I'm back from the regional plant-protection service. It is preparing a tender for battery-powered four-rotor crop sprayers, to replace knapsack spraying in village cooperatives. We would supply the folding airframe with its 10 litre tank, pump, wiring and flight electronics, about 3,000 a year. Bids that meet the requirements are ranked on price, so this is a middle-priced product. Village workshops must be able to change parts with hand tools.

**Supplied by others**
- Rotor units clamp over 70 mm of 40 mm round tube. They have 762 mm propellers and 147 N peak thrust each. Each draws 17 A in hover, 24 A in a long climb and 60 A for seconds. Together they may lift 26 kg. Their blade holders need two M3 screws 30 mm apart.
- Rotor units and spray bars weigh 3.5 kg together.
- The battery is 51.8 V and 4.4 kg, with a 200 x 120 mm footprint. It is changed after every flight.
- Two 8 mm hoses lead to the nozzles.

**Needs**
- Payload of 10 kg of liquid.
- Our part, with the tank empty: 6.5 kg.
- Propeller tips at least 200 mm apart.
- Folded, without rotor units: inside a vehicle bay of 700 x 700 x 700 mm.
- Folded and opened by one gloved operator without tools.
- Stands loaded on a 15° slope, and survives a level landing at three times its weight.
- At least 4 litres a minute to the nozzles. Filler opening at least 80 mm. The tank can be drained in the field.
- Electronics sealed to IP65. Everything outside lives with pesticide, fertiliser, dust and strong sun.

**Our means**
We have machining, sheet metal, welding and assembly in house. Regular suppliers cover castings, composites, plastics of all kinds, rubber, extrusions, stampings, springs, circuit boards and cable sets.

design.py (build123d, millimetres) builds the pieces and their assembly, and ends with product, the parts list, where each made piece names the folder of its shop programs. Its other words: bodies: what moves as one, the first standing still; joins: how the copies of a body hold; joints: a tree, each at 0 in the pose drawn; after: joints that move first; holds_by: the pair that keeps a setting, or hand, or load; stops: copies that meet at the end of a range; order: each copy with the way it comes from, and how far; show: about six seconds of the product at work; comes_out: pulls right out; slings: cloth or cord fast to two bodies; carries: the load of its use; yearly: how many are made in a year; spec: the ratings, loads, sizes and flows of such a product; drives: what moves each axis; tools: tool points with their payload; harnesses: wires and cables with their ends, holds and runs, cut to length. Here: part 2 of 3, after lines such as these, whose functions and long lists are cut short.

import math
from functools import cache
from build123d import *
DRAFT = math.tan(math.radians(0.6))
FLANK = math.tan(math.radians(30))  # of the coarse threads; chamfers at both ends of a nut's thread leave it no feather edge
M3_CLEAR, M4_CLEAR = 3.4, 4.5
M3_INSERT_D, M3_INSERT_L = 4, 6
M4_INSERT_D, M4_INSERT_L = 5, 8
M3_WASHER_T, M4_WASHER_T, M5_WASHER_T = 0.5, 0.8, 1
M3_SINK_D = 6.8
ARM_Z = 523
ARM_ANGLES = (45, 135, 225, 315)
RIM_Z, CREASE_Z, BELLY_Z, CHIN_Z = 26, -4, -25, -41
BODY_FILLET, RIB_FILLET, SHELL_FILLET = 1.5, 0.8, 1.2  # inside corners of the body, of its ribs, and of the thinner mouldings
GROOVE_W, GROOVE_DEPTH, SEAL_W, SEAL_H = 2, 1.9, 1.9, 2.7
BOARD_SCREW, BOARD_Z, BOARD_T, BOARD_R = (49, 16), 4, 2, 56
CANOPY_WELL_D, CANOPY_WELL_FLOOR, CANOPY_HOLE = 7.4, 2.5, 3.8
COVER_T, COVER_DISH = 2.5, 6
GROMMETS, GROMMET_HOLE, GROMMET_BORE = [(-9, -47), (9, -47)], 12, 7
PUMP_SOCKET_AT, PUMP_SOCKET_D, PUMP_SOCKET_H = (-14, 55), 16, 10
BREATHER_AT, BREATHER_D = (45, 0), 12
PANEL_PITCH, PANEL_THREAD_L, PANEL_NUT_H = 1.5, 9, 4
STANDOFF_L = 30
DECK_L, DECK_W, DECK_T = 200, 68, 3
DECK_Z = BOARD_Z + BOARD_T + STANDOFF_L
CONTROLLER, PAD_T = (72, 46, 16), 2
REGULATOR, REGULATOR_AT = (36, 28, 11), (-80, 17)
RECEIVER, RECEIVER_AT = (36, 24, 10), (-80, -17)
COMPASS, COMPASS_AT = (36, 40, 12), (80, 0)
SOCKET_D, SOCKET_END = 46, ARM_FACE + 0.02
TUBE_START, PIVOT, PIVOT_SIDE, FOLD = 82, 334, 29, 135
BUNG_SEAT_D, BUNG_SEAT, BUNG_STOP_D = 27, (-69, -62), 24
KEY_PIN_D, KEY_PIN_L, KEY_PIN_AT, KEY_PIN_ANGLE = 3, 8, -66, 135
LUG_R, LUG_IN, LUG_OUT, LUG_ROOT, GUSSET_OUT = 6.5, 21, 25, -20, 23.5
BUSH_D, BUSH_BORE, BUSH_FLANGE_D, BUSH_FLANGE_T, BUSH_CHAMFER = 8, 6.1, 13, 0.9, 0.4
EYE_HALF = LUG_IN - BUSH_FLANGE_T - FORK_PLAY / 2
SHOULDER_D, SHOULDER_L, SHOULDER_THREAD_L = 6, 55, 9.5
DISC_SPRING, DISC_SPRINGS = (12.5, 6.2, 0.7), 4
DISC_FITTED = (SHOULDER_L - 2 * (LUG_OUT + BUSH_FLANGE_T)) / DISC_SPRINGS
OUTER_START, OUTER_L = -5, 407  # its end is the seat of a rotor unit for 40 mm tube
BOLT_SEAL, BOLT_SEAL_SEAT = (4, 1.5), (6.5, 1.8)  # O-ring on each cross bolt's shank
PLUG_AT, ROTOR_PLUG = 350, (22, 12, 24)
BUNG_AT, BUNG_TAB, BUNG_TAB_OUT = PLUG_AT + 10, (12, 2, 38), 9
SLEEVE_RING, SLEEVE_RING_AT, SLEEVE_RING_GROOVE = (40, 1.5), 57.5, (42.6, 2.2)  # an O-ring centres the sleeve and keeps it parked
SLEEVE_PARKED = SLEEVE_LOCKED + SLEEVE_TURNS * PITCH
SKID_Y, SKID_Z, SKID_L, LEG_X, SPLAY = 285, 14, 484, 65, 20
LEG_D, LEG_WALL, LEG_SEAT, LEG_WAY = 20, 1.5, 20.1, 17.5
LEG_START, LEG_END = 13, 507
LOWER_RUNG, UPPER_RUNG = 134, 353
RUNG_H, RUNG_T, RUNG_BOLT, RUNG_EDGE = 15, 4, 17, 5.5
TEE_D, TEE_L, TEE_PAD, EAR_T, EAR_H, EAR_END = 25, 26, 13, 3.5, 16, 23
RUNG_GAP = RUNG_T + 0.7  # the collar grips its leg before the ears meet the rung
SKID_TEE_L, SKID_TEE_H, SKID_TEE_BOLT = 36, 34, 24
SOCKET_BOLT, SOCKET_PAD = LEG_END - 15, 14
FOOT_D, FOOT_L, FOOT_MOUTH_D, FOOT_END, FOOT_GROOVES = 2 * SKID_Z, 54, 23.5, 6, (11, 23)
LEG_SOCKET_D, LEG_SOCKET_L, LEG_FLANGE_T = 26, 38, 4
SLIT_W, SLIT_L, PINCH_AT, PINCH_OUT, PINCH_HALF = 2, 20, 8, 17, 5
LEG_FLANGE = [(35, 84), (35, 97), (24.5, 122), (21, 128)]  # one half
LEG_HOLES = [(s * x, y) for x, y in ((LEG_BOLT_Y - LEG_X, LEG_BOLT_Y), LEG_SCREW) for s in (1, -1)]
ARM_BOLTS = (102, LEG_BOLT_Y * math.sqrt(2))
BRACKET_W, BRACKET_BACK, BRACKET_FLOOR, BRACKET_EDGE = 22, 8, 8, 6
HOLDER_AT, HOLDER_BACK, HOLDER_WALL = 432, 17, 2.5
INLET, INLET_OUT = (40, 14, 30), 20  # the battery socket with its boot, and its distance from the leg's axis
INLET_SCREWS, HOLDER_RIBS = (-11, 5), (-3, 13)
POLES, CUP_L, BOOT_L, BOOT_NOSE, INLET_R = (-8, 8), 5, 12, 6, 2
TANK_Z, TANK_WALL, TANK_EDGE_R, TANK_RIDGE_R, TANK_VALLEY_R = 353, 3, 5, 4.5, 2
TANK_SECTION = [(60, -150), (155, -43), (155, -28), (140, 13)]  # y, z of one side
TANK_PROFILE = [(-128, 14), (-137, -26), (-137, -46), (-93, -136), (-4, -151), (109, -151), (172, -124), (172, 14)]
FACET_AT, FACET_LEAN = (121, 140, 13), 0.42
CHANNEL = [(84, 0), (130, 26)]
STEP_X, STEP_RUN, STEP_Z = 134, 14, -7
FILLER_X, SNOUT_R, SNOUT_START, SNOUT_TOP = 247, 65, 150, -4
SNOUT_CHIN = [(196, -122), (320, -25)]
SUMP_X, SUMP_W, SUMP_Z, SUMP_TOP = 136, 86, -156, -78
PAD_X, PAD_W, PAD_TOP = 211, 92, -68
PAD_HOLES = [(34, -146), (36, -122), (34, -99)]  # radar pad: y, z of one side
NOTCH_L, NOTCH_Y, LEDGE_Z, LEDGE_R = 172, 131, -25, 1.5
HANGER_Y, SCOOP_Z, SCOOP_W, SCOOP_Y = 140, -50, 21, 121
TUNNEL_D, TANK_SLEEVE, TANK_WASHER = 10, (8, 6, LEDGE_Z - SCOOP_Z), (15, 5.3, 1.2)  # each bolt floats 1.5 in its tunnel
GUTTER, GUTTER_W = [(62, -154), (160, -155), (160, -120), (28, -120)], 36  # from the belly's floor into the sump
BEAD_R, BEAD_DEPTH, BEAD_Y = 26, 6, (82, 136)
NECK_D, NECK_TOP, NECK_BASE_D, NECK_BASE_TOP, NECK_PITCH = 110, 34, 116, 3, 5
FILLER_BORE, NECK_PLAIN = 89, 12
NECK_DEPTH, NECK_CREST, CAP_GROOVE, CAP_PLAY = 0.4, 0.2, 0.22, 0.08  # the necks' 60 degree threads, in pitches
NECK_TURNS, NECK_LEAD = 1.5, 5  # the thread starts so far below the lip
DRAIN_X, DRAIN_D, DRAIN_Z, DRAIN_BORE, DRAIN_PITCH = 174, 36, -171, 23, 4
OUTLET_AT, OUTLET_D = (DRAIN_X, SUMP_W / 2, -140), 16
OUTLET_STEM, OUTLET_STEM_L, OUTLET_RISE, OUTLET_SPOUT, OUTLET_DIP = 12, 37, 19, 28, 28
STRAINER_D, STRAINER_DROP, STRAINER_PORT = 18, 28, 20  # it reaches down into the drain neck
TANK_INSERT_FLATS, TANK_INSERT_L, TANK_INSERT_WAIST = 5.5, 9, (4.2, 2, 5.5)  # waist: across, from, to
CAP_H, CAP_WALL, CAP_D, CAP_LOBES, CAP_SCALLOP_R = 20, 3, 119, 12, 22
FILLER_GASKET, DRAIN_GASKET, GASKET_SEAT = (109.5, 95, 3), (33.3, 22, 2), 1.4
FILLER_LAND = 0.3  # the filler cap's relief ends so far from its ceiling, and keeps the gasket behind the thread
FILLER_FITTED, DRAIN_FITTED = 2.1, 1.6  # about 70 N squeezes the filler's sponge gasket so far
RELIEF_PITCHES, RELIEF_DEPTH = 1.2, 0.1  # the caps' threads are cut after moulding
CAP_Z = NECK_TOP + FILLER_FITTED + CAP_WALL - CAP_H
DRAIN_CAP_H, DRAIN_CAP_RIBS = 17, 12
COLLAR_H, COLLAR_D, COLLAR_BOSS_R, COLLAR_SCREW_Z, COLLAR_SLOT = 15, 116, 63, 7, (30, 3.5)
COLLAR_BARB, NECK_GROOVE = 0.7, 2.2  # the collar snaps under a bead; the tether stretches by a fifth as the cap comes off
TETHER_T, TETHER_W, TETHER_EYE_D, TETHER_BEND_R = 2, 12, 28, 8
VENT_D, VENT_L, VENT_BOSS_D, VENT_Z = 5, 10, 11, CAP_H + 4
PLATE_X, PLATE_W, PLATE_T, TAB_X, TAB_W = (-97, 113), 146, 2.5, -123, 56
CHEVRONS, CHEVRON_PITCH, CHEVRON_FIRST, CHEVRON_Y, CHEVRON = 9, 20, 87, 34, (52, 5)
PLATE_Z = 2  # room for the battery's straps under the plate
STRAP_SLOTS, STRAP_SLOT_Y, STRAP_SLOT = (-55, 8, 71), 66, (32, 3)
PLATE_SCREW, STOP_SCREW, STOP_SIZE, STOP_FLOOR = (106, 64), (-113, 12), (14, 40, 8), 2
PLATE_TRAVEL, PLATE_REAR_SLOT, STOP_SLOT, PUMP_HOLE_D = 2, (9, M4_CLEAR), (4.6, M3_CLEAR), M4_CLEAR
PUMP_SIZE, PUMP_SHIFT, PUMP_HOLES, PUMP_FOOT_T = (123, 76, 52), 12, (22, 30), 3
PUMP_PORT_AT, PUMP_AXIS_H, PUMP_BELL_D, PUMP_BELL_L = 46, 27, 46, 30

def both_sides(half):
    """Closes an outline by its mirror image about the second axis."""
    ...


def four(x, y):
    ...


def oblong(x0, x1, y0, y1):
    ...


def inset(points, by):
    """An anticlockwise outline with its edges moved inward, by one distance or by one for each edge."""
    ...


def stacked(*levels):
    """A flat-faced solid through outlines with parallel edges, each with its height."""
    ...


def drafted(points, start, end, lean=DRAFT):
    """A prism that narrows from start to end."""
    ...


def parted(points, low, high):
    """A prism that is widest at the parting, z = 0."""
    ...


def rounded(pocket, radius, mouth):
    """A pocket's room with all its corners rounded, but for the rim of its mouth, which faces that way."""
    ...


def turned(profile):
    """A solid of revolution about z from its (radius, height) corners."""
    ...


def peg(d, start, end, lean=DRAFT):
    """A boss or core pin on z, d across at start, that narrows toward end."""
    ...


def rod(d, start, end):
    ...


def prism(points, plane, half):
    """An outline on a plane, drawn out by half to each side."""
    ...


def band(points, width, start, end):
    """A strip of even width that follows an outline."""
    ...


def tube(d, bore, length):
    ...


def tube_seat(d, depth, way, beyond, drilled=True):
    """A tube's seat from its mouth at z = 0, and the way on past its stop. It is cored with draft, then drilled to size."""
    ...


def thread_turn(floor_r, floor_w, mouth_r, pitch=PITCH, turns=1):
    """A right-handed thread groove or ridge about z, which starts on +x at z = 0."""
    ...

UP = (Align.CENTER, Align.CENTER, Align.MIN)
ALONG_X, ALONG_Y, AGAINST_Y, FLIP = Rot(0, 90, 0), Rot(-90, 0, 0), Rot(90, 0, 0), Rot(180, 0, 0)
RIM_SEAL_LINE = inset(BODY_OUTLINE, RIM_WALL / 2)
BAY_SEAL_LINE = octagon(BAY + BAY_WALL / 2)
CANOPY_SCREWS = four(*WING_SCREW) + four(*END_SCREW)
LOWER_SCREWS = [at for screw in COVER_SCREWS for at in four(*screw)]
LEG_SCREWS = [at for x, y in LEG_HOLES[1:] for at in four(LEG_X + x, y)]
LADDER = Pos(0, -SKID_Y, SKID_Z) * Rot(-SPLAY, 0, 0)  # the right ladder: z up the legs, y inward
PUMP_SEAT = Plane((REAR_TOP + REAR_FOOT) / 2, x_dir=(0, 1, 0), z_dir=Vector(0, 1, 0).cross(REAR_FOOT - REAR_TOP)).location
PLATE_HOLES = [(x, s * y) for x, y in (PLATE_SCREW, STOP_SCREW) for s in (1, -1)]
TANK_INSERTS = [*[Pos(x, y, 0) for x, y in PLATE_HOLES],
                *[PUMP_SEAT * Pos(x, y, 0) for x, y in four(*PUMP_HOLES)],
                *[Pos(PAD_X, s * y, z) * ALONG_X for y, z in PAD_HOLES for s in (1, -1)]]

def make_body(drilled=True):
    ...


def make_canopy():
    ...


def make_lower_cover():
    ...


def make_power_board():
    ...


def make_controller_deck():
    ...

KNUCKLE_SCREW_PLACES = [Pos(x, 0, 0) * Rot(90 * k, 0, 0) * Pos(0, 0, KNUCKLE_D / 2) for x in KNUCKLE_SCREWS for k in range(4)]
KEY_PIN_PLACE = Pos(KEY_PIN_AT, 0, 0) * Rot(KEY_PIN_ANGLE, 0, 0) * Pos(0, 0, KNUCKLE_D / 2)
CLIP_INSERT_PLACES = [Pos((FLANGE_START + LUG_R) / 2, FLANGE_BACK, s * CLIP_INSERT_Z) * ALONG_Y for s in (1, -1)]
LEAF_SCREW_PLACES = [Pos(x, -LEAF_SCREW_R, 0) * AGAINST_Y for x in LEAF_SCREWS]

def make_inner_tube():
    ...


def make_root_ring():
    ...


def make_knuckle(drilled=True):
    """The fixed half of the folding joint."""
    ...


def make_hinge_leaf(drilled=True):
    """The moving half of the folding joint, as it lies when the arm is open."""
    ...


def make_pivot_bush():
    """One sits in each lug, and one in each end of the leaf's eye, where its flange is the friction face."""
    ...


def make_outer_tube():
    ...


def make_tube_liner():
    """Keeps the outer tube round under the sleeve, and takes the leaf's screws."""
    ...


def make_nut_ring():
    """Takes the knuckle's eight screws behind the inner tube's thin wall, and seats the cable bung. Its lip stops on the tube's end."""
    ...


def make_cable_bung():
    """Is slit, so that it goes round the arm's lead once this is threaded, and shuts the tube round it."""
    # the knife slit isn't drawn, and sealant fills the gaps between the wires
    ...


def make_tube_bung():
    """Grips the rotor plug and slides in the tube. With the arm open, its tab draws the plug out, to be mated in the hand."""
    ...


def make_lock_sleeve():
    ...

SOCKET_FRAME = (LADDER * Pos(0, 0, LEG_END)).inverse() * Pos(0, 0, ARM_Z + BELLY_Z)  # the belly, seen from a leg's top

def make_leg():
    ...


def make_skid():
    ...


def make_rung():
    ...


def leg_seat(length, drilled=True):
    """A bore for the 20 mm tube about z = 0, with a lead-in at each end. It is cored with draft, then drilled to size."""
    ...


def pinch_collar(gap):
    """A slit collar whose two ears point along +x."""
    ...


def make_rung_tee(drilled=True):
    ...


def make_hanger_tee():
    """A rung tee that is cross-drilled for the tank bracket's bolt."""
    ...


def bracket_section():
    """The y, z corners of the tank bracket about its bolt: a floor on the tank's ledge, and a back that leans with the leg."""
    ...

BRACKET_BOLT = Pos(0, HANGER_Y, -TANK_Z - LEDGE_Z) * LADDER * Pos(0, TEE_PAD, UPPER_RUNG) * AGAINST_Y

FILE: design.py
def make_tank_bracket():
    with BuildPart() as bracket:
        add(prism(bracket_section(), Plane.YZ, BRACKET_W / 2))
        Hole(2.5, BRACKET_FLOOR + 0.5)
        with Locations(BRACKET_BOLT):
            Hole(2, BRACKET_BACK + 1)
    return bracket.part


def leg_foot_seat(drilled):
    return Pos(0, 0, SKID_TEE_H) * FLIP * tube_seat(LEG_SEAT, SKID_TEE_H - LEG_START, LEG_WAY, LEG_START, drilled)


def make_skid_tee(drilled=True):
    with BuildPart() as tee:
        add(rod(TEE_D + 0.4, (-SKID_TEE_L / 2, 0, 0), (SKID_TEE_L / 2, 0, 0)))
        Cylinder(TEE_D / 2, SKID_TEE_H, align=UP)
        # a flat strip under the bolts' heads and nuts
        add(AGAINST_Y * parted(oblong(-4, 4, -4.5, SKID_TEE_H - 2), -TEE_PAD, TEE_PAD))
        add(ALONG_X * leg_seat(SKID_TEE_L, drilled), mode=Mode.SUBTRACT)
        add(leg_foot_seat(drilled), mode=Mode.SUBTRACT)
        with Locations(ALONG_Y, Pos(0, 0, SKID_TEE_BOLT) * ALONG_Y):
            Hole(M3_CLEAR / 2)
    return tee.part


def make_foot():
    """Its tip is at z = 0."""
    r, bore = FOOT_D / 2, LEG_D / 2 - 0.4
    with BuildPart() as foot:
        with BuildSketch(Plane.XZ) as section:
            Polygon((0, 0), (r, 0), (r, FOOT_GROOVES[1] + 4), (FOOT_MOUTH_D / 2, FOOT_L), (bore + 0.6, FOOT_L),
                    (bore, FOOT_L - 1), (bore, FOOT_END), (0, FOOT_END), align=None)
            fillet(section.vertices().sort_by_distance((r, 0, 0))[0], 5)
            with Locations(*[(r, z) for z in FOOT_GROOVES]):
                Circle(1.1, mode=Mode.SUBTRACT)
        revolve(axis=Axis.Z)
    return foot.part


def make_leg_socket(drilled=True):
    """The leg's top is at z = 0, and the flange lies at the splay to it."""
    plan = [(x, -y) for x, y in reversed(both_sides(LEG_FLANGE))]
    shear = LEG_FLANGE_T * math.tan(math.radians(SPLAY))
    r = LEG_SEAT / 2
    with BuildPart() as socket:
        add(peg(LEG_SOCKET_D, -LEG_SOCKET_L, 20, -DRAFT))
        ears = inset(oblong(-PINCH_HALF, PINCH_HALF, 0, PINCH_OUT + 6), (PINCH_AT + 4) * DRAFT)
        add(drafted(ears, -LEG_SOCKET_L, 20, -DRAFT))
        # flat strips under the cross bolt's head and nut
        strips = inset(oblong(-SOCKET_PAD, SOCKET_PAD, -4.5, 4.5), (LEG_SOCKET_L + SOCKET_BOLT - LEG_END + 4) * DRAFT)
        add(drafted(strips, -LEG_SOCKET_L, 20, -DRAFT))
        split(bisect_by=Plane(SOCKET_FRAME).offset(-LEG_FLANGE_T / 2), keep=Keep.BOTTOM)
        add(SOCKET_FRAME * stacked((plan, 0), ([(x, y - shear) for x, y in inset(plan, 0.15)], -LEG_FLANGE_T)))
        add(Pos(0, 0, -LEG_SOCKET_L) * tube_seat(LEG_SEAT, LEG_SOCKET_L, LEG_WAY, 20, drilled), mode=Mode.SUBTRACT)
        add(drafted(oblong(-SLIT_W / 2, SLIT_W / 2, 0, 30), -LEG_SOCKET_L, SLIT_L - LEG_SOCKET_L), mode=Mode.SUBTRACT)
        # the ears are cored from the flange
        add(drafted(oblong(-2.4, 2.4, r + 3, PINCH_OUT + 3.5), 20, SLIT_L - LEG_SOCKET_L + 3), mode=Mode.SUBTRACT)
        if drilled:
            with Locations(Pos(0, PINCH_OUT, PINCH_AT - LEG_SOCKET_L) * ALONG_X, Pos(0, 0, SOCKET_BOLT - LEG_END) * ALONG_X):
                Hole(M4_CLEAR / 2)
            with Locations(*[SOCKET_FRAME * Pos(x, -y, 0) for x, y in LEG_HOLES]):
                Hole(M4_CLEAR / 2, LEG_FLANGE_T + 1)
    return socket.part


def holder_pocket():
    """The battery socket's seat along x, with the window for its leads."""
    length, w, h = INLET
    seat = oblong(-h / 2 - 0.2, h / 2 + 0.2, -INLET_OUT - w / 2, -INLET_OUT + w / 2 + 0.3)
    with BuildPart() as pocket:
        add(rounded(drafted(seat, length - HOLDER_BACK, -HOLDER_BACK, -DRAFT), SHELL_FILLET, (0, 0, -1)))
        add(drafted(inset(seat, 2), length - HOLDER_BACK, length - HOLDER_BACK + HOLDER_WALL))
    return ALONG_X * pocket.part


INLET_SCREW_PLACES = [Pos(x, -INLET_OUT - INLET[1] / 2 - HOLDER_WALL, 0) * AGAINST_Y for x in INLET_SCREWS]


def make_plug_holder(drilled=True):
    length, w, h = INLET
    with BuildPart() as holder:
        add(Rot(0, 0, 90) * pinch_collar(SLIT_W))
        case = oblong(-HOLDER_BACK, length - HOLDER_BACK + HOLDER_WALL, -INLET_OUT - w / 2 - HOLDER_WALL, -INLET_OUT + w / 2 + HOLDER_WALL)
        add(parted(case, -h / 2 - HOLDER_WALL, h / 2 + HOLDER_WALL))
        with Locations(*[(x, case[0][1]) for x in HOLDER_RIBS]):
            add(parted(oblong(-1, 1, -1, 1), -h / 2 - 1, h / 2 + 1))
        add(leg_seat(TEE_L, drilled), mode=Mode.SUBTRACT)
        add(holder_pocket(), mode=Mode.SUBTRACT)
        if drilled:
            with Locations(Pos(0, RUNG_BOLT, 0) * ALONG_X):
                Hole(M3_CLEAR / 2)
            with Locations(*INLET_SCREW_PLACES):
                Hole(M3_CLEAR / 2, HOLDER_WALL + 1)
    return holder.part


def make_socket_boot():
    """Is squeezed behind the battery socket: it seals each solder joint in a bore of its own, and grips the leads beyond them."""
    _, w, h = INLET
    with BuildPart() as boot:
        with BuildSketch():
            RectangleRounded(h + 0.8, w + 0.6, INLET_R)
        extrude(amount=BOOT_L + 0.3)
        fillet(boot.edges().group_by(Axis.Z)[-1], SHELL_FILLET)
        with BuildSketch():
            SlotOverall(h - 4, w - 4)
        extrude(amount=BOOT_L + BOOT_NOSE)
        with Locations(*[(x, 0) for x in POLES]):
            Hole(GROMMET_BORE / 2)
    return boot.part


# ---------------------------------------------------------------- tank

@cache
def tank_lumps():
    """Belly, snout, sump and gutter, each smaller than the tank by the radius of its edges."""
    with BuildPart() as belly:
        add(prism(both_sides(TANK_SECTION), Plane.YZ, 200))
        add(prism(TANK_PROFILE, Plane.XZ, 200), mode=Mode.INTERSECT)
        x, y, z = FACET_AT
        for s in (1, -1):
            split(bisect_by=Plane((x, s * y, z), z_dir=(1, s, FACET_LEAN)), keep=Keep.BOTTOM)
        for face in belly.faces():
            split(bisect_by=Plane(face.center(), z_dir=face.normal_at()).offset(-TANK_EDGE_R), keep=Keep.BOTTOM)
    with BuildPart() as snout:
        with BuildSketch():
            with Locations((FILLER_X / 2, 0)):
                SlotCenterToCenter(FILLER_X, 2 * (SNOUT_R - TANK_EDGE_R))
        extrude(amount=SUMP_Z)
        side = [(SNOUT_START, SNOUT_CHIN[0][1]), *SNOUT_CHIN, (SNOUT_CHIN[1][0], SNOUT_TOP), (SNOUT_START, SNOUT_TOP)]
        add(prism(inset(side, TANK_EDGE_R), Plane.XZ, 200), mode=Mode.INTERSECT)
    side = [*oblong(SUMP_X, PAD_X + 15, SUMP_Z, SUMP_TOP)[:3], (SUMP_X + SUMP_Z - SUMP_TOP, SUMP_TOP)]
    sump = prism(inset(side, TANK_EDGE_R), Plane.XZ, SUMP_W / 2 - TANK_EDGE_R)
    gutter = prism(inset(GUTTER, TANK_EDGE_R), Plane.XZ, GUTTER_W / 2 - TANK_EDGE_R)
    return belly.part, snout.part, sump, gutter


def grown(solid, by):
    """A convex solid with a layer of even thickness all over it."""
    return solid.solid().offset_3d(None, by, kind=Kind.ARC) if by else solid


def filler_boss(wall):
    """The seat of the filler neck or, with its wall, the room inside it."""
    r, foot, top, flare = NECK_BASE_D / 2 - wall, SNOUT_TOP - wall, NECK_BASE_TOP - wall, 0.6 * wall
    with BuildPart() as boss:
        with BuildSketch(Plane.XZ) as section:
            Polygon(*oblong(0, r, foot - 1.5, top), align=None)
            fillet(section.vertices().sort_by_distance((r, top, 0))[0], 1.3)
            if wall:
                Polygon((0, foot - 1.5), (r + flare, foot - 1.5), (r + flare, foot), (r, foot + flare), (0, foot + flare), align=None)
        revolve(axis=Axis.Z)
    return boss.part


def threaded_neck(d, pitch, length, wall):
    """A closed neck that stands on z = 0 or, with its wall, the room inside it. Its thread starts on +x, below the lip."""
    root = d / 2 - NECK_DEPTH * pitch
    if wall:
        r = root - wall
        return turned([(0, -wall - 1), (r, -wall - 1), (r, length - wall - 0.8), (r - 0.8, length - wall), (0, length - wall)])
    half_turn = thread_turn(d / 2, NECK_CREST * pitch, root - 0.3, pitch, 0.5)
    with BuildPart() as neck:
        add(Rot(0, 0, 90) * turned([(0, -1), (root, -1), (root, length - 0.5), (root - 0.5, length), (0, length)]))
        for k in range(1, round(2 * NECK_TURNS) + 1):
            add(Pos(0, 0, length - NECK_LEAD - k * pitch / 2) * Rot(0, 0, 180 * k) * half_turn)
    return neck.part


def collar_seat(wall):
    """The plain foot of the filler neck, with the bead that keeps the collar, or the room inside it."""
    r = NECK_D / 2 - wall
    if wall:
        return turned([(0, -wall - 1), (r + 1.5, -wall - 1), (r + 1.5, -wall), (r, 1.5 - wall), (r, NECK_PLAIN - wall - 0.5),
                       (r - wall, NECK_PLAIN - 0.7), (0, NECK_PLAIN - 0.7)])
    return turned([(0, -1), (r, -1), (r, NECK_GROOVE), (r + COLLAR_BARB, NECK_GROOVE), (r + COLLAR_BARB, NECK_GROOVE + 1),
                   (r, NECK_GROOVE + 3), (r, NECK_PLAIN - 1.5), (r - 1.5, NECK_PLAIN), (0, NECK_PLAIN)])


def insert_body():
    """The hexagon keeps a moulded-in insert from turning, and the waist from pulling out."""
    waist, start, end = TANK_INSERT_WAIST
    with BuildPart() as insert:
        with BuildSketch():
            RegularPolygon(TANK_INSERT_FLATS / 2, 6, major_radius=False)
        extrude(amount=-TANK_INSERT_L)
        add(turned(oblong(waist / 2, TANK_INSERT_FLATS, -end, -start)), mode=Mode.SUBTRACT)
    return insert.part


def insert_bosses(wall):
    """The closed bosses that the melt builds over the inserts; the lower ones of the radar pad run into the sump's sides and floor."""
    with BuildPart() as boss:
        add(peg(TANK_INSERT_FLATS + 0.4 + 2 * wall, 0, -TANK_INSERT_L - wall, 0))
        fillet(boss.edges().sort_by(Axis.Z)[0], wall + 0.5)
    pad, (y, z) = Plane.YZ.offset(PAD_X), PAD_HOLES[0]
    webs = [prism(oblong(y - 2.5, SUMP_W / 2, SUMP_Z, z), pad, TANK_INSERT_L - 1),
            *[prism(oblong(y, SUMP_W / 2, z - half, z + half), pad, TANK_INSERT_L + 1) for (y, z), half in zip(PAD_HOLES, (3.5, 5.5))]]
    return [*[place * boss.part for place in TANK_INSERTS], *webs, *[web.mirror(Plane.XZ) for web in webs]]


@cache
def tank_form(wall=0):
    """The tank as a solid or, with its wall, the room inside it."""
    (y0, z0), (y1, z1) = TANK_SECTION[:2]
    up_slope = Vector(0, y1 - y0, z1 - z0).normalized()
    lift = Vector(0, up_slope.Z, -up_slope.Y) * (BEAD_R - BEAD_DEPTH)
    low, high = (Vector(0, y0, z0) + up_slope * ((y - y0) / up_slope.Y) + lift for y in BEAD_Y)
    with BuildPart() as bead:
        with BuildSketch(Plane.XZ):
            SlotCenterToCenter((high - low).length, 2 * (BEAD_R + wall), rotation=90)
            split(bisect_by=Plane.YZ)
        revolve(axis=Axis.Z)
    with BuildPart() as scoop:
        with BuildSketch(Plane.XY.offset(SCOOP_Z)):
            with Locations((0, SCOOP_Y + 30)):
                SlotOverall(60, SCOOP_W, rotation=90)
        extrude(amount=-60, taper=-3)
    floor = oblong(STEP_X + STEP_RUN, PAD_X, -CHANNEL[0][0] + STEP_RUN, CHANNEL[0][0] - STEP_RUN)
    belly, snout, sump, gutter = (grown(lump, TANK_EDGE_R - wall) for lump in tank_lumps())
    with BuildPart() as ledge:
        with BuildSketch(Plane.XY.offset(LEDGE_Z + LEDGE_R)):
            with Locations((0, NOTCH_Y + LEDGE_R)):
                RectangleRounded(NOTCH_L - 2 * LEDGE_R, 60, 3, align=(Align.CENTER, Align.MIN))
        extrude(amount=55, taper=-2)
    ridge, valley = TANK_RIDGE_R - wall, TANK_VALLEY_R + wall
    with BuildPart() as form:
        add(belly)
        # the battery's channel, and the step down to the snout
        for cut in (prism(both_sides(CHANNEL), Plane.YZ, 200), drafted(floor, STEP_Z, 5, STEP_RUN / STEP_Z + 0.4)):
            add(grown(cut, wall), mode=Mode.SUBTRACT)
            fillet(form.edges(Select.NEW), ridge)
        for lump in (snout, sump):
            add(lump)
            fillet(form.edges(Select.NEW), valley)
        # radar pad
        add(grown(prism(oblong(PAD_X, PAD_X + 150, SUMP_Z - 20, PAD_TOP), Plane.XZ, PAD_W / 2), wall), mode=Mode.SUBTRACT)
        fillet(form.edges(Select.NEW), ridge)
        # on each side a ledge for the brackets, a stiffening bead, and two bolt tunnels with their scoops
        for cuts in (grown(ledge.part, LEDGE_R + wall),
                     Plane((low + high) / 2, x_dir=lift, z_dir=up_slope) * bead.part,
                     [Pos(s * LEG_X, 0, 0) * grown(scoop.part, wall) for s in (1, -1)]):
            with PolarLocations(0, 2):
                add(cuts, mode=Mode.SUBTRACT)
            fillet(form.edges(Select.NEW), ridge)
        with Locations(*four(LEG_X, HANGER_Y)):
            add(peg(TUNNEL_D + 2 * wall, SCOOP_Z - 1, LEDGE_Z + 1, 0), mode=Mode.SUBTRACT)
        if wall:
            fillet(form.edges(Select.NEW), ridge / 2)
        add(gutter)
        fillet(form.edges(Select.NEW), wall or 0.8)
        with Locations((FILLER_X, 0)):
            add(filler_boss(wall))
            add(Pos(0, 0, NECK_BASE_TOP) * collar_seat(wall))
            add(Pos(0, 0, NECK_BASE_TOP + NECK_PLAIN) * threaded_neck(NECK_D, NECK_PITCH, NECK_TOP - NECK_BASE_TOP - NECK_PLAIN, wall))
        add(Pos(DRAIN_X, 0, SUMP_Z) * FLIP * threaded_neck(DRAIN_D, DRAIN_PITCH, SUMP_Z - DRAIN_Z, wall))
        if wall:
            fillet(form.edges(Select.NEW), wall)
        add(insert_bosses(wall) if wall else [place * insert_body() for place in TANK_INSERTS], mode=Mode.SUBTRACT)
    return form.part


TANK_OPENINGS = [(Pos(FILLER_X, 0, NECK_TOP), FILLER_BORE), (Pos(DRAIN_X, 0, DRAIN_Z) * FLIP, DRAIN_BORE), (Pos(OUTLET_AT) * ALONG_Y, OUTLET_D)]


def make_tank():
    with BuildPart() as tank:
        add(tank_form())
        add(tank_form(TANK_WALL), mode=Mode.SUBTRACT)
        for place, d in TANK_OPENINGS:
            with Locations(place):
                Hole(d / 2, TANK_WALL + 1)
    return tank.part


def cap_thread(d, pitch, depth, fitted):
    """A cap's bore and groove diameters, where its relief starts, and where its groove crosses +x when it is tight."""
    slack = ((CAP_GROOVE - NECK_CREST) / 2 + CAP_PLAY * FLANK) * pitch
    return (d - 2 * (NECK_DEPTH - CAP_PLAY) * pitch, d + 2 * CAP_PLAY * pitch, depth - GASKET_SEAT - RELIEF_PITCHES * pitch,
            (depth - fitted - NECK_LEAD + slack - 0.1) % pitch)


def cap_bore(d, pitch, depth, fitted, drilled, land=GASKET_SEAT):
    """The cuts for a cap's moulded bore, with its lead-in and the gasket's seat, and for its thread and relief."""
    minor, major, relief, groove_at = cap_thread(d, pitch, depth, fitted)
    r, out, seat = minor / 2, major / 2 + RELIEF_DEPTH, depth - land
    cuts = [peg(minor - 0.2, 0, depth), peg(2 * out, 0, pitch / 2, 1 / FLANK)]
    if drilled:
        groove = thread_turn(major / 2, CAP_GROOVE * pitch, r - 0.3, pitch, 0.5)
        cuts += [Rot(0, 0, 90) * turned([(0, 0), (r, 0), (r, relief - (out - r) * FLANK), (out, relief), (out, seat), (0, seat)]),
                 *[Pos(0, 0, groove_at + k * pitch / 2) * Rot(0, 0, 180 * k) * groove for k in range(-3, 6)
                   if -0.85 * pitch < groove_at + k * pitch / 2 < relief + 0.35 * pitch]]
    return cuts


def make_filler_cap(drilled=True):
    r, ceiling = NECK_D / 2, CAP_H - CAP_WALL
    with BuildPart() as cap:
        add(turned([(0, 0), (CAP_D / 2, 0), (CAP_D / 2 - 0.4, CAP_H - 4), (CAP_D / 2 - 4, CAP_H), (VENT_BOSS_D / 2, CAP_H),
                    (VENT_BOSS_D / 2, VENT_Z), (1.8, VENT_Z), (1.7, ceiling), (0, ceiling)]))
        for cut in cap_bore(NECK_D, NECK_PITCH, ceiling, FILLER_FITTED, drilled, FILLER_LAND):
            add(cut, mode=Mode.SUBTRACT)
        add(peg(VENT_BOSS_D, ceiling, ceiling - 3, 0.06))
        # finger scallops
        with PolarLocations(r + CAP_WALL + CAP_SCALLOP_R, CAP_LOBES, 180 / CAP_LOBES):
            add(peg(2 * CAP_SCALLOP_R, 0, CAP_H + 1, -2 * DRAFT), mode=Mode.SUBTRACT)
        # sunken panels between six spokes
        with BuildSketch(Plane.XY.offset(CAP_H)):
            Circle(r - 6)
            Circle(TETHER_EYE_D / 2 + 3, mode=Mode.SUBTRACT)
            with PolarLocations(0, 3):
                Rectangle(CAP_D, 7, mode=Mode.SUBTRACT)
        extrude(amount=-0.6, mode=Mode.SUBTRACT)
        if drilled:
            Hole(VENT_D / 2)
    return cap.part


def make_drain_cap(drilled=True):
    r, ceiling = DRAIN_D / 2, DRAIN_CAP_H - CAP_WALL
    with BuildPart() as cap:
        add(turned([(0, 0), (r + CAP_WALL, 0), (r + CAP_WALL - 0.3, DRAIN_CAP_H - 1), (r + CAP_WALL - 1.3, DRAIN_CAP_H), (0, DRAIN_CAP_H)]))
        for cut in cap_bore(DRAIN_D, DRAIN_PITCH, ceiling, DRAIN_FITTED, drilled):
            add(cut, mode=Mode.SUBTRACT)
        with PolarLocations(r + CAP_WALL - 0.6, DRAIN_CAP_RIBS):
            add(peg(3.6, 0, DRAIN_CAP_H - 2))
    return cap.part


def make_filler_gasket():
    return tube(*FILLER_GASKET)


def make_drain_gasket():
    return tube(*DRAIN_GASKET)


def make_tank_sleeve():
    """Carries a tank bolt's preload from washer to bracket, so that the tank's wall bears only its weight."""
    return tube(*TANK_SLEEVE)


def collar_window():
    with BuildPart() as window:
        with BuildSketch(Plane.XZ):
            with Locations((0, 5)):
                SlotOverall(*COLLAR_SLOT)
        extrude(amount=COLLAR_D)
    return window.part


def make_neck_collar(drilled=True):
    bore, barb = NECK_D / 2 + COLLAR_BARB + 0.3, NECK_D / 2 + 0.05
    with BuildPart() as collar:
        # four barbs; the ring between them springs over the neck's bead
        with BuildSketch():
            with PolarLocations(0, 2, 45, 180):
                Rectangle(2 * bore + 1, 14)
            Circle(barb, mode=Mode.SUBTRACT)
        extrude(amount=2)
        add(turned([(bore, 0), (COLLAR_D / 2, 0), (COLLAR_D / 2 - 0.2, COLLAR_H), (bore + 0.2, COLLAR_H)]))
        add(drafted(oblong(bore + 1, COLLAR_BOSS_R, -3.2, 3.2), 0, COLLAR_H - 3))
        with PolarLocations(0, 2):
            add(collar_window(), mode=Mode.SUBTRACT)
        if drilled:
            add(rod(2.3, (bore - 1, 0, COLLAR_SCREW_Z), (COLLAR_BOSS_R + 1, 0, COLLAR_SCREW_Z)), mode=Mode.SUBTRACT)
    return collar.part


TETHER_DROP = CAP_Z + CAP_H - NECK_BASE_TOP - COLLAR_SCREW_Z  # from the cap's top to the collar's screw


def make_tether():
    """Its eye lies on z = 0, round the vent."""
    flat = COLLAR_BOSS_R - TETHER_BEND_R
    with BuildPart() as tether:
        with BuildSketch():
            Circle(TETHER_EYE_D / 2)
            Rectangle(flat, TETHER_W, align=(Align.MIN, Align.CENTER))
            Circle(VENT_BOSS_D / 2 + 0.5, mode=Mode.SUBTRACT)
        extrude(amount=TETHER_T)
        revolve(tether.faces().sort_by(Axis.X)[-1], Axis((flat, 0, -TETHER_BEND_R), (0, 1, 0)), 90)
        with BuildSketch(Plane.YZ.offset(COLLAR_BOSS_R)):
            with Locations((0, -TETHER_DROP)):
                Rectangle(TETHER_W, TETHER_DROP - TETHER_BEND_R, align=(Align.CENTER, Align.MIN))
                Circle(TETHER_W / 2)
                Circle(1.6, mode=Mode.SUBTRACT)
        extrude(amount=TETHER_T)
    return tether.part


def make_battery_plate():
    rear, front = PLATE_X
    side = [(front, PLATE_W / 2), (rear, PLATE_W / 2), (rear, TAB_W / 2 + 10), (TAB_X, TAB_W / 2)]
    with BuildPart() as plate:
        with BuildSketch() as blank:
            Polygon(*side, *[(x, -y) for x, y in reversed(side)], align=None)
            fillet(blank.vertices(), 5)
            for s in (1, -1):
                with Locations(*[(CHEVRON_FIRST - k * CHEVRON_PITCH, s * CHEVRON_Y) for k in range(CHEVRONS)]):
                    SlotOverall(*CHEVRON, rotation=s * 45, mode=Mode.SUBTRACT)
                with Locations(*[(x, s * STRAP_SLOT_Y) for x in STRAP_SLOTS]):
                    SlotOverall(*STRAP_SLOT, mode=Mode.SUBTRACT)
            with Locations(*PLATE_HOLES[2:]):
                SlotOverall(*PLATE_REAR_SLOT, mode=Mode.SUBTRACT)
        extrude(amount=PLATE_T)
        # the front screws set the plate lengthwise, in countersunk slots across it
        with BuildSketch():
            with Locations(*PLATE_HOLES[:2]):
                SlotCenterToCenter(PLATE_TRAVEL, M3_CLEAR, rotation=90)
        extrude(amount=PLATE_T, mode=Mode.SUBTRACT)
        chamfer(plate.edges(Select.LAST).group_by(Axis.Z)[-1], (M3_SINK_D - M3_CLEAR) / 2)
    return plate.part


def make_battery_stop():
    length, width, height = STOP_SIZE
    with BuildPart() as stop:
        with BuildSketch():
            RectangleRounded(length, width, 5)
        extrude(amount=height, taper=5)
        with GridLocations(0, 2 * STOP_SCREW[1], 1, 2):
            add(peg(7.5, height, STOP_FLOOR), mode=Mode.SUBTRACT)
        with BuildSketch():
            with GridLocations(0, 2 * STOP_SCREW[1], 1, 2):
                SlotOverall(*STOP_SLOT, rotation=90)
        extrude(amount=STOP_FLOOR, mode=Mode.SUBTRACT)
        add(drafted(oblong(-4.2, 4.2, -5.8, 5.8), 0, height - 2.5, 0.08), mode=Mode.SUBTRACT)
    return stop.part


# ---------------------------------------------------------------- bought parts

def make_screw(d, length, head="cap"):
    """ISO 4762 cap, ISO 7380 button or ISO 10642 countersunk head."""
    r = d / 2
    cap_r = {3: 2.75, 4: 3.5, 5: 4.25}[d]
    crown = {"cap": [(r, 0), (cap_r, 0), (cap_r, 0.9 * d), (0.9 * cap_r, d)],
             "button": [(r, 0), (0.95 * d, 0), (0.95 * d, 0.08 * d), (0.75 * d, 0.36 * d), (0.4 * d, 0.55 * d)],
             "countersunk": [(r, -0.62 * d), (1.12 * d, 0)]}[head]
    top = crown[-1][1]
    with BuildPart() as screw:
        add(turned([(0, -length), (0.38 * d, -length), (r, 0.12 * d - length), *crown, (0, top)]))
        with BuildSketch(Plane.XY.offset(top)):
            RegularPolygon(0.36 * d, 6)
        extrude(amount=-0.35 * d, mode=Mode.SUBTRACT)
    return screw.part


def make_shoulder_screw():
    r, tip = SHOULDER_D / 2, -SHOULDER_L - SHOULDER_THREAD_L
    with BuildPart() as screw:
        add(turned([(0, tip), (1.9, tip), (2.5, tip + 0.6), (2.5, -SHOULDER_L), (r, -SHOULDER_L), (r, 0), (5, 0), (5, 4), (4.5, 4.5), (0, 4.5)]))
        with BuildSketch(Plane.XY.offset(4.5)):
            RegularPolygon(1.5, 6, major_radius=False)
        extrude(amount=-2.5, mode=Mode.SUBTRACT)
    return screw.part


def make_disc_spring():
    """As fitted, about z = 0, with its inner edge down."""
    (d, bore, t), half = DISC_SPRING, DISC_FITTED / 2
    return turned([(bore / 2, -half), (d / 2, half - t), (d / 2, half), (bore / 2, t - half)])


def make_tapping_screw():
    return turned([(0, -8), (0.3, -8), (1.45, -5.7), (1.45, 0), (2.75, 0), (2.75, 1.4), (1.8, 2.4), (0, 2.4)])


def make_locknut(d):
    flats, body, height = {3: (5.5, 2.4, 4), 4: (7, 3.2, 5), 5: (8, 4.7, 6.2)}[d]
    with BuildPart() as nut:
        with BuildSketch():
            RegularPolygon(flats / 2, 6, major_radius=False)
        extrude(amount=body)
        Cylinder(0.46 * flats, height, align=UP)
        Hole(d / 2)
    return nut.part

def make_o_ring(bore, cord):
    with BuildPart() as ring:
        Torus((bore + cord) / 2, cord / 2)
    return ring.part


def make_insert(d, length):
    return turned(oblong(d / 2, d / 2 + 0.5, -length, 0))


def make_tank_insert():
    with BuildPart() as insert:
        add(insert_body())
        Hole(1.5, TANK_INSERT_L - 1)
    return insert.part


def make_standoff():
    with BuildPart() as standoff:
        with BuildSketch():
            RegularPolygon(2.75, 6, major_radius=False)
        extrude(amount=STANDOFF_L)
        add(peg(3, 0, -7, 0))
        add(peg(3, STANDOFF_L, STANDOFF_L - 9, 0), mode=Mode.SUBTRACT)
    return standoff.part


def make_grommet():
    r, bore, wall = GROMMET_HOLE / 2, GROMMET_BORE / 2, COVER_T
    return turned([(bore, -1.5), (r + 1.3, -1.5), (r + 2, 0), (r, 0), (r, wall), (r + 0.8, wall), (r - 0.3, wall + 1.5), (bore, wall + 1.5)])


def hexagon(flats, height):
    with BuildPart() as head:
        with BuildSketch():
            RegularPolygon(flats / 2, 6, major_radius=False)
        extrude(amount=height)
    return head.part


def make_panel_nut(d):
    with BuildPart() as nut:
        add(hexagon(d + 4, PANEL_NUT_H))
        Hole(d / 2)
    return nut.part


def make_pump_socket():
    """M12, A-coded, to IEC 61076-2-101. Its flange, which has a seal of its own, bears on z = 0."""
    with BuildPart() as socket:
        add(hexagon(PUMP_SOCKET_D + 4, 3))
        add([peg(PUMP_SOCKET_D, 0, -PANEL_THREAD_L, 0), peg(15, 0, PUMP_SOCKET_H, 0)])
        add(turned(oblong(4, 6, 1, PUMP_SOCKET_H)), mode=Mode.SUBTRACT)
    return socket.part


def make_breather():
    """Its membrane lets the barometer read the outside air, and keeps water out. Its flange has a seal of its own."""
    with BuildPart() as breather:
        add(hexagon(BREATHER_D + 5, 3))
        add([peg(BREATHER_D, 0, -PANEL_THREAD_L, 0), peg(16, 3, 7, 0.1)])
        add(peg(7, 2.5, -PANEL_THREAD_L, 0), mode=Mode.SUBTRACT)
        with Locations((0, 0, 4.5)), PolarLocations(0, 3):
            Box(20, 4, 1.2, mode=Mode.SUBTRACT)
    return breather.part


def make_case(length, width, height, r=3):
    """The housing of a bought module."""
    with BuildPart() as case:
        with BuildSketch():
            RectangleRounded(length, width, r)
        extrude(amount=height)
        chamfer(case.edges().group_by(Axis.Z)[-1], min(r, height) / 4)
    return case.part


def make_battery_socket():
    length, w, h = INLET
    with BuildPart() as socket:
        Box(length - BOOT_L, w, h, align=(Align.MIN, Align.CENTER, Align.CENTER))
        fillet(socket.edges().filter_by(Axis.X), INLET_R)
        for z in POLES:
            add(rod(GROMMET_BORE, (length - BOOT_L, 0, z), (length - BOOT_L + CUP_L, 0, z)))
            add(rod(8, (0, 0, z), (16, 0, z)), mode=Mode.SUBTRACT)
        for x in INLET_SCREWS:
            add(rod(3, (x + HOLDER_BACK, -w / 2, 0), (x + HOLDER_BACK, 1, 0)), mode=Mode.SUBTRACT)
    return socket.part


def make_rotor_plug():
    w, h, length = ROTOR_PLUG
    with BuildPart() as plug:
        add(make_case(w, h, length, 2))
        with Locations((-5.5, 0, length), (5.5, 0, length)):
            Hole(2.25, 10)
    return plug.part


def make_vent():
    return turned([(1, -VENT_L), (VENT_D / 2, -VENT_L), (VENT_D / 2, 0), (11, 0), (10, 1.5), (3.5, 2), (3.5, 14), (2.5, 16), (1, 16)])


def make_outlet_grommet():
    bore, r = OUTLET_STEM / 2 - 0.2, OUTLET_D / 2 + 0.3
    return turned([(bore, 1.5), (r + 2, 1.5), (r + 2, 0), (r, 0), (r, -TANK_WALL - 1), (r - 1, -TANK_WALL - 3), (bore, -TANK_WALL - 3)])


def make_outlet():
    """An elbow whose stem carries the strainer; the tank's wall ends at z = 0."""
    r, barb = OUTLET_STEM / 2, -TANK_WALL - 3
    with BuildPart() as outlet:
        add(turned([(0, -OUTLET_STEM_L), (r, -OUTLET_STEM_L), (r, barb - 2), (r + 0.6, barb), (r, barb), (r, 1.5), (9, 1.5), (9, 4), (8, 4),
                    (8, OUTLET_RISE + 9), (0, OUTLET_RISE + 9)]))
        add(rod(15, (0, 0, OUTLET_RISE), (OUTLET_SPOUT, 0, OUTLET_RISE)))
        add(rod(19, (OUTLET_SPOUT - 14, 0, OUTLET_RISE), (OUTLET_SPOUT - 2, 0, OUTLET_RISE)))
        add(peg(9, -OUTLET_STEM_L, OUTLET_RISE + 5, 0), mode=Mode.SUBTRACT)
        add(rod(8, (0, 0, OUTLET_RISE), (OUTLET_SPOUT, 0, OUTLET_RISE)), mode=Mode.SUBTRACT)
    return outlet.part


def make_strainer():
    """Hangs from the outlet's stem, which enters its port along y, and draws through slots at its foot."""
    with BuildPart() as strainer:
        add(peg(STRAINER_D, -STRAINER_DROP, 10, 0))
        add(rod(OUTLET_STEM + 4, (0, 0, 0), (0, STRAINER_PORT, 0)))
        add(peg(STRAINER_D - 8, 1.5 - STRAINER_DROP, 7, 0), mode=Mode.SUBTRACT)
        add(rod(9, (0, 0, 0), (0, STRAINER_PORT, 0)), mode=Mode.SUBTRACT)
        add(rod(OUTLET_STEM, (0, SUMP_W / 2 - OUTLET_STEM_L, 0), (0, STRAINER_PORT, 0)), mode=Mode.SUBTRACT)
        with Locations(*[(0, 0, z - STRAINER_DROP) for z in (3, 6, 9, 12)]):
            Box(STRAINER_D + 2, 8, 1.5, mode=Mode.SUBTRACT)
    return strainer.part


def make_pump():
    length, width, height = PUMP_SIZE
    head, motor = PUMP_PORT_AT - 16, PUMP_BELL_L + 0.5 - length / 2
    with BuildPart() as pump:
        with BuildSketch():
            RectangleRounded(2 * PUMP_HOLES[0] + 10, 2 * PUMP_HOLES[1] + 10, 5)
            with Locations(*four(*PUMP_HOLES)):
                Circle(PUMP_HOLE_D / 2, mode=Mode.SUBTRACT)
        extrude(amount=PUMP_FOOT_T)
        Box(2 * PUMP_HOLES[0], 26, 12, align=UP)
        add(rod(PUMP_BELL_D, (motor, 0, PUMP_AXIS_H), (head, 0, PUMP_AXIS_H)))
        with BuildSketch(Plane.YZ.offset(head)):
            with Locations((0, PUMP_AXIS_H)):
                RectangleRounded(50, 2 * (height - PUMP_AXIS_H), 9)
        extrude(amount=length / 2 - head)
        for s, d in ((1, 10.5), (-1, 6.5)):
            add(rod(d, (PUMP_PORT_AT, 0, PUMP_AXIS_H), (PUMP_PORT_AT, s * width / 2, PUMP_AXIS_H)))
            add(rod(d - 2.5, (PUMP_PORT_AT, 0, PUMP_AXIS_H), (PUMP_PORT_AT, s * width / 2, PUMP_AXIS_H)), mode=Mode.SUBTRACT)
        add(rod(6.05, (motor, 0, PUMP_AXIS_H), (motor + 30, 0, PUMP_AXIS_H)), mode=Mode.SUBTRACT)
    return pump.part


def make_pump_rotor():
    r = PUMP_BELL_D / 2
    return turned([(0, 0), (r - 3, 0), (r, 3), (r, PUMP_BELL_L), (3, PUMP_BELL_L), (3, PUMP_BELL_L + 30), (0, PUMP_BELL_L + 30)])


def make_spray_tee():
    with BuildPart() as tee:
        Cylinder(6, 20, align=UP)
        add(rod(14, (-21, 0, 20), (21, 0, 20)))
        add(turned([(0, 0), (3.25, 0), (3.25, 10), (2, 10), (2, 20), (0, 20)]), mode=Mode.SUBTRACT)
        add(rod(8, (-21, 0, 20), (21, 0, 20)), mode=Mode.SUBTRACT)
    return tee.part


# ---------------------------------------------------------------- places

BODY, TANK = Pos(0, 0, ARM_Z), Pos(0, 0, TANK_Z)
ARMS = [BODY * Rot(0, 0, angle) for angle in ARM_ANGLES]
KNUCKLES = [arm * Pos(PIVOT, 0, 0) for arm in ARMS]
PIVOTS = [knuckle * Pos(0, -PIVOT_SIDE, 0) for knuckle in KNUCKLES]
FOLDED = [pivot * Rot(0, 0, -FOLD) * Pos(0, PIVOT_SIDE, 0) for pivot in PIVOTS]
BUSH_PLACES = [side * Pos(0, 0, z) for z in (LUG_OUT, EYE_HALF) for side in (Pos(), FLIP)]
DISC_PLACES = [FLIP * Pos(0, 0, LUG_OUT + BUSH_FLANGE_T + (k + 0.5) * DISC_FITTED) * Rot(180 * k, 0, 0) for k in range(DISC_SPRINGS)]
SHOULDER_END = FLIP * Pos(0, 0, SHOULDER_L - LUG_OUT - BUSH_FLANGE_T)
LADDERS = [LADDER, Rot(0, 0, 180) * LADDER]
LEGS = [ladder * Pos(s * LEG_X, 0, 0) for ladder in LADDERS for s in (-1, 1)]  # right rear, right front, left front, left rear
INWARD = [leg * Rot(0, 0, 180 * k) for k, leg in enumerate(LEGS)]  # x points to the ladder's other leg
HANGERS = [TANK * Rot(0, 0, turn) * Pos(s * LEG_X, -HANGER_Y, LEDGE_Z) for turn in (0, 180) for s in (-1, 1)]
RUNG_BOLTS = [ladder * Pos(s * (LEG_X - RUNG_BOLT), 0, z) for ladder in LADDERS for z in (LOWER_RUNG, UPPER_RUNG) for s in (-1, 1)]
SKID_BOLTS = [leg * Pos(0, 0, z) for leg in LEGS for z in (0, SKID_TEE_BOLT)]
PINCH_BOLTS = [leg * Pos(0, PINCH_OUT, LEG_END - LEG_SOCKET_L + PINCH_AT) for leg in LEGS]
SOCKET_BOLTS = [leg * Pos(0, 0, SOCKET_BOLT) * ALONG_X for leg in INWARD]
EAR_HALF, HOLDER_HALF = RUNG_GAP / 2 + EAR_T, SLIT_W / 2 + EAR_T
HOLDER = LEGS[0] * Pos(0, 0, HOLDER_AT)
BELLY, DECK = BODY * Pos(0, 0, BELLY_Z), BODY * Pos(0, 0, DECK_Z + DECK_T)
COVER_FLOOR = BELLY * Pos(0, 0, -COVER_T - COVER_DISH)
PUMP_SOCKET, BREATHER = (COVER_FLOOR * Pos(at) * FLIP for at in (PUMP_SOCKET_AT, BREATHER_AT))
PLATE, CAP = TANK * Pos(0, 0, PLATE_Z), TANK * Pos(FILLER_X, 0, CAP_Z)
DRAIN_CAP = TANK * Pos(DRAIN_X, 0, DRAIN_Z - DRAIN_FITTED - CAP_WALL + DRAIN_CAP_H) * FLIP
COLLAR = TANK * Pos(FILLER_X, 0, NECK_BASE_TOP)
OUTLET = TANK * Pos(OUTLET_AT) * ALONG_Y * Rot(0, 0, 180 - OUTLET_DIP)
PUMP = TANK * PUMP_SEAT
PUMP_ROTOR = PUMP * Pos(-PUMP_SIZE[0] / 2, 0, PUMP_AXIS_H) * ALONG_X
SPRAY_TEE = PUMP * Pos(PUMP_PORT_AT, 10 - PUMP_SIZE[1] / 2, PUMP_AXIS_H) * AGAINST_Y

if __name__ == "__main__":
    inner_tube, root_ring, knuckle, bush = make_inner_tube(), make_root_ring(), make_knuckle(), make_pivot_bush()
    outer_tube, liner, leaf, sleeve = make_outer_tube(), make_tube_liner(), make_hinge_leaf(), make_lock_sleeve()
    nut_ring, cable_bung, bung, rotor_plug = make_nut_ring(), make_cable_bung(), make_tube_bung(), make_rotor_plug()
    leg_socket, leg, rung, rung_tee, hanger_tee = make_leg_socket(), make_leg(), make_rung(), make_rung_tee(), make_hanger_tee()
    skid, skid_tee, foot, bracket = make_skid(), make_skid_tee(), make_foot(), make_tank_bracket()
    insert_m3, insert_m4, tank_insert = make_insert(3, M3_INSERT_L), make_insert(4, M4_INSERT_L), make_tank_insert()
    nut_m3, nut_m4, nut_m5, washer = make_locknut(3), make_locknut(4), make_locknut(5), tube(10, 5.3, M5_WASHER_T)
    washer_m3, washer_m4, spacer, o_ring = tube(7, 3.2, M3_WASHER_T), tube(9, 4.3, M4_WASHER_T), tube(8, 3.2, PLATE_Z), make_o_ring(*BOLT_SEAL)
    m3x8, m3x10, m3x12, m3x14, m3x16, m3x32 = (make_screw(3, length, "button") for length in (8, 10, 12, 14, 16, 32))
    m4x12, m4x16, m4x60 = (make_screw(4, length) for length in (12, 16, 60))
    m4x35, m5x35 = make_screw(4, 35, "button"), make_screw(5, 35, "button")
    sunk_m3x8, sunk_m3x10 = (make_screw(3, length, "countersunk") for length in (8, 10))
    shoulder_screw, disc_spring, key_pin = make_shoulder_screw(), make_disc_spring(), peg(KEY_PIN_D, 0, KEY_PIN_L, 0)
    sleeve_ring, tank_sleeve, tank_washer = make_o_ring(*SLEEVE_RING), make_tank_sleeve(), tube(*TANK_WASHER)
    standoff, grommet = make_standoff(), make_grommet()

    assembly = Compound(children=[
        BODY * make_body(),  # Body-1
        BODY * make_canopy(),  # Canopy-1
        BODY * Pos(0, 0, RIM_Z - GROOVE_DEPTH) * band(RIM_SEAL_LINE, SEAL_W, 0, SEAL_H),  # Canopy seal-1
        *[BODY * Pos(x, y, RIM_Z) * insert_m3 for x, y in CANOPY_SCREWS],  # Canopy insert
        *[BODY * Pos(x, y, RIM_Z + CANOPY_WELL_FLOOR) * washer_m3 for x, y in CANOPY_SCREWS],  # Sealing washer
        *[BODY * Pos(x, y, RIM_Z + CANOPY_WELL_FLOOR + M3_WASHER_T) * m3x8 for x, y in CANOPY_SCREWS],  # Canopy screw
        BELLY * make_lower_cover(),  # Lower cover-1
        BELLY * Pos(0, 0, GROOVE_DEPTH - SEAL_H) * band(BAY_SEAL_LINE, SEAL_W, 0, SEAL_H),  # Cover seal-1
        *[BELLY * Pos(x, y) * FLIP * insert_m3 for x, y in LOWER_SCREWS],  # Cover insert
        *[BELLY * Pos(x, y, -COVER_T) * FLIP * m3x8 for x, y in LOWER_SCREWS],  # Cover screw
        *[COVER_FLOOR * Pos(at) * grommet for at in GROMMETS],  # Grommet
        PUMP_SOCKET * make_pump_socket(),  # Pump socket-1
        PUMP_SOCKET * FLIP * Pos(0, 0, COVER_T) * make_panel_nut(PUMP_SOCKET_D),  # Pump socket nut-1
        BREATHER * make_breather(),  # Breather-1
        BREATHER * FLIP * Pos(0, 0, COVER_T) * make_panel_nut(BREATHER_D),  # Breather nut-1
        BODY * Pos(0, 0, BOARD_Z) * make_power_board(),  # Power board-1
        *[BODY * Pos(x, y, BOARD_Z) * insert_m3 for x, y in four(*BOARD_SCREW)],  # Board insert
        *[BODY * Pos(x, y, BOARD_Z + BOARD_T) * standoff for x, y in four(*BOARD_SCREW)],  # Standoff
        BODY * Pos(0, 0, DECK_Z) * make_controller_deck(),  # Controller deck-1
        *[DECK * Pos(x, y) * m3x8 for x, y in four(*BOARD_SCREW)],  # Deck screw
        DECK * make_case(CONTROLLER[0] - 6, CONTROLLER[1] - 6, PAD_T),  # Damping pad-1
        DECK * Pos(0, 0, PAD_T) * make_case(*CONTROLLER),  # Flight controller-1
        DECK * Pos(REGULATOR_AT) * make_case(*REGULATOR),  # Regulator-1
        DECK * Pos(RECEIVER_AT) * make_case(*RECEIVER),  # Radio receiver-1
        DECK * Pos(COMPASS_AT) * make_case(*COMPASS, 10),  # Satellite receiver-1

        *[at * Pos(TUBE_START, 0, 0) * inner_tube for at in ARMS],  # Inner tube
        *[at * Pos(SOCKET_END, 0, 0) * ALONG_X * root_ring for at in ARMS],  # Root ring
        *[at * nut_ring for at in KNUCKLES],  # Nut ring
        *[at * KEY_PIN_PLACE * FLIP * key_pin for at in KNUCKLES],  # Key pin
        *[at * Pos(BUNG_SEAT[0], 0, 0) * ALONG_X * cable_bung for at in KNUCKLES],  # Cable bung
        *[at * Pos(x, 0, BELLY_Z + BOLT_SEAL[1] / 2) * o_ring for at in ARMS for x in ARM_BOLTS],  # Bolt seal
        *[at * Pos(ARM_BOLTS[0], 0, BELLY_Z) * FLIP * washer_m4 for at in ARMS],  # Arm washer
        *[at * Pos(x, 0, BELLY_Z - under) * FLIP * m4x60 for at in ARMS for x, under in zip(ARM_BOLTS, (M4_WASHER_T, LEG_FLANGE_T))],  # Arm bolt
        *[at * Pos(x, 0, -BELLY_Z) * nut_m4 for at in ARMS for x in ARM_BOLTS],  # Arm nut
        *[at * knuckle for at in KNUCKLES],  # Knuckle
        *[at * place * m3x8 for at in KNUCKLES for place in KNUCKLE_SCREW_PLACES],  # Knuckle screw
        *[at * place * insert_m3 for at in KNUCKLES for place in CLIP_INSERT_PLACES],  # Knuckle insert
        *[at * place * bush for at in PIVOTS for place in BUSH_PLACES],  # Pivot bush
        *[at * place * disc_spring for at in PIVOTS for place in DISC_PLACES],  # Disc spring
        *[at * SHOULDER_END * washer for at in PIVOTS],  # Pivot washer
        *[at * Pos(0, 0, LUG_OUT + BUSH_FLANGE_T) * shoulder_screw for at in PIVOTS],  # Pivot bolt
        *[at * SHOULDER_END * Pos(0, 0, M5_WASHER_T) * nut_m5 for at in PIVOTS],  # Pivot nut
        *[at * leaf for at in FOLDED],  # Hinge leaf
        *[at * Pos(OUTER_START, 0, 0) * outer_tube for at in FOLDED],  # Outer tube
        *[at * Pos(OUTER_START, 0, 0) * liner for at in FOLDED],  # Tube liner
        *[at * place * sunk_m3x8 for at in FOLDED for place in LEAF_SCREW_PLACES],  # Leaf screw
        *[at * Pos(SLEEVE_PARKED, 0, 0) * ALONG_X * sleeve for at in FOLDED],  # Lock sleeve
        *[at * Pos(SLEEVE_PARKED + SLEEVE_RING_AT, 0, 0) * ALONG_X * sleeve_ring for at in FOLDED],  # Sleeve ring
        *[at * Pos(BUNG_AT, 0, 0) * ALONG_X * bung for at in FOLDED],  # Tube bung
        *[at * Pos(PLUG_AT, 0, 0) * ALONG_X * rotor_plug for at in FOLDED],  # Rotor plug

        *[at * Pos(0, 0, LEG_END) * leg_socket for at in LEGS],  # Leg socket
        *[BELLY * Pos(x, y) * FLIP * insert_m4 for x, y in LEG_SCREWS],  # Leg insert
        *[BELLY * Pos(x, y, -LEG_FLANGE_T) * FLIP * m4x12 for x, y in LEG_SCREWS],  # Leg screw
        *[at * ALONG_X * Pos(0, 0, PINCH_HALF) * m4x16 for at in PINCH_BOLTS],  # Pinch bolt
        *[at * ALONG_X * FLIP * Pos(0, 0, PINCH_HALF) * nut_m4 for at in PINCH_BOLTS],  # Pinch nut
        *[at * Pos(0, 0, LEG_START) * leg for at in LEGS],  # Leg
        *[at * FLIP * Pos(0, 0, SOCKET_PAD) * m4x35 for at in SOCKET_BOLTS],  # Leg bolt
        *[at * Pos(0, 0, SOCKET_PAD) * nut_m4 for at in SOCKET_BOLTS],  # Leg nut
        *[at * Pos(0, 0, LOWER_RUNG) * rung_tee for at in INWARD],  # Rung tee
        *[at * Pos(0, 0, UPPER_RUNG) * hanger_tee for at in INWARD],  # Hanger tee
        *[at * Pos(0, 0, z) * rung for at in LADDERS for z in (LOWER_RUNG, UPPER_RUNG)],  # Rung
        *[at * AGAINST_Y * Pos(0, 0, EAR_HALF) * m3x16 for at in RUNG_BOLTS],  # Rung bolt
        *[at * ALONG_Y * Pos(0, 0, EAR_HALF) * nut_m3 for at in RUNG_BOLTS],  # Rung nut
        *[at * skid_tee for at in LEGS],  # Skid tee
        *[at * skid for at in LADDERS],  # Skid
        *[at * AGAINST_Y * Pos(0, 0, TEE_PAD) * m3x32 for at in SKID_BOLTS],  # Skid bolt
        *[at * ALONG_Y * Pos(0, 0, TEE_PAD) * nut_m3 for at in SKID_BOLTS],  # Skid nut
        *[at * Rot(0, 0, turn) * Pos(-SKID_L / 2 - FOOT_END, 0, 0) * ALONG_X * foot for at in LADDERS for turn in (0, 180)],  # Foot
        HOLDER * make_plug_holder(),  # Plug holder-1
        HOLDER * Pos(0, RUNG_BOLT, 0) * ALONG_X * Pos(0, 0, HOLDER_HALF) * m3x14,  # Holder bolt-1
        HOLDER * Pos(0, RUNG_BOLT, 0) * ALONG_X * FLIP * Pos(0, 0, HOLDER_HALF) * nut_m3,  # Holder nut-1
        HOLDER * Pos(-HOLDER_BACK, -INLET_OUT, 0) * make_battery_socket(),  # Battery socket-1
        HOLDER * Pos(INLET[0] - BOOT_L - HOLDER_BACK, -INLET_OUT, 0) * ALONG_X * make_socket_boot(),  # Socket boot-1
        *[HOLDER * place * m3x10 for place in INLET_SCREW_PLACES],  # Socket screw

        TANK * make_tank(),  # Tank-1
        *[TANK * place * tank_insert for place in TANK_INSERTS],  # Tank insert
        *[at * bracket for at in HANGERS],  # Tank bracket
        *[at * Pos(0, -TEE_PAD, UPPER_RUNG) * AGAINST_Y * washer_m4 for at in LEGS],  # Bracket washer
        *[at * Pos(0, -TEE_PAD - M4_WASHER_T, UPPER_RUNG) * AGAINST_Y * m4x35 for at in LEGS],  # Bracket bolt
        *[at * FLIP * tank_sleeve for at in HANGERS],  # Tank sleeve
        *[at * Pos(0, 0, SCOOP_Z - LEDGE_Z) * FLIP * tank_washer for at in HANGERS],  # Tank washer
        *[at * Pos(0, 0, SCOOP_Z - LEDGE_Z - TANK_WASHER[2]) * FLIP * m5x35 for at in HANGERS],  # Tank bolt
        *[TANK * Pos(x, y) * spacer for x, y in PLATE_HOLES],  # Plate spacer
        PLATE * make_battery_plate(),  # Battery plate-1
        *[PLATE * Pos(x, y, PLATE_T) * sunk_m3x10 for x, y in PLATE_HOLES[:2]],  # Plate screw
        PLATE * Pos(STOP_SCREW[0], 0, PLATE_T) * make_battery_stop(),  # Battery stop-1
        *[PLATE * Pos(x, y, PLATE_T + STOP_FLOOR) * m3x12 for x, y in PLATE_HOLES[2:]],  # Stop screw
        COLLAR * make_neck_collar(),  # Neck collar-1
        CAP * make_filler_cap(),  # Filler cap-1
        CAP * Pos(0, 0, CAP_H - CAP_WALL - FILLER_GASKET[2]) * make_filler_gasket(),  # Filler gasket-1
        CAP * Pos(0, 0, CAP_H) * make_tether(),  # Tether-1
        CAP * Pos(0, 0, VENT_Z) * make_vent(),  # Vent-1
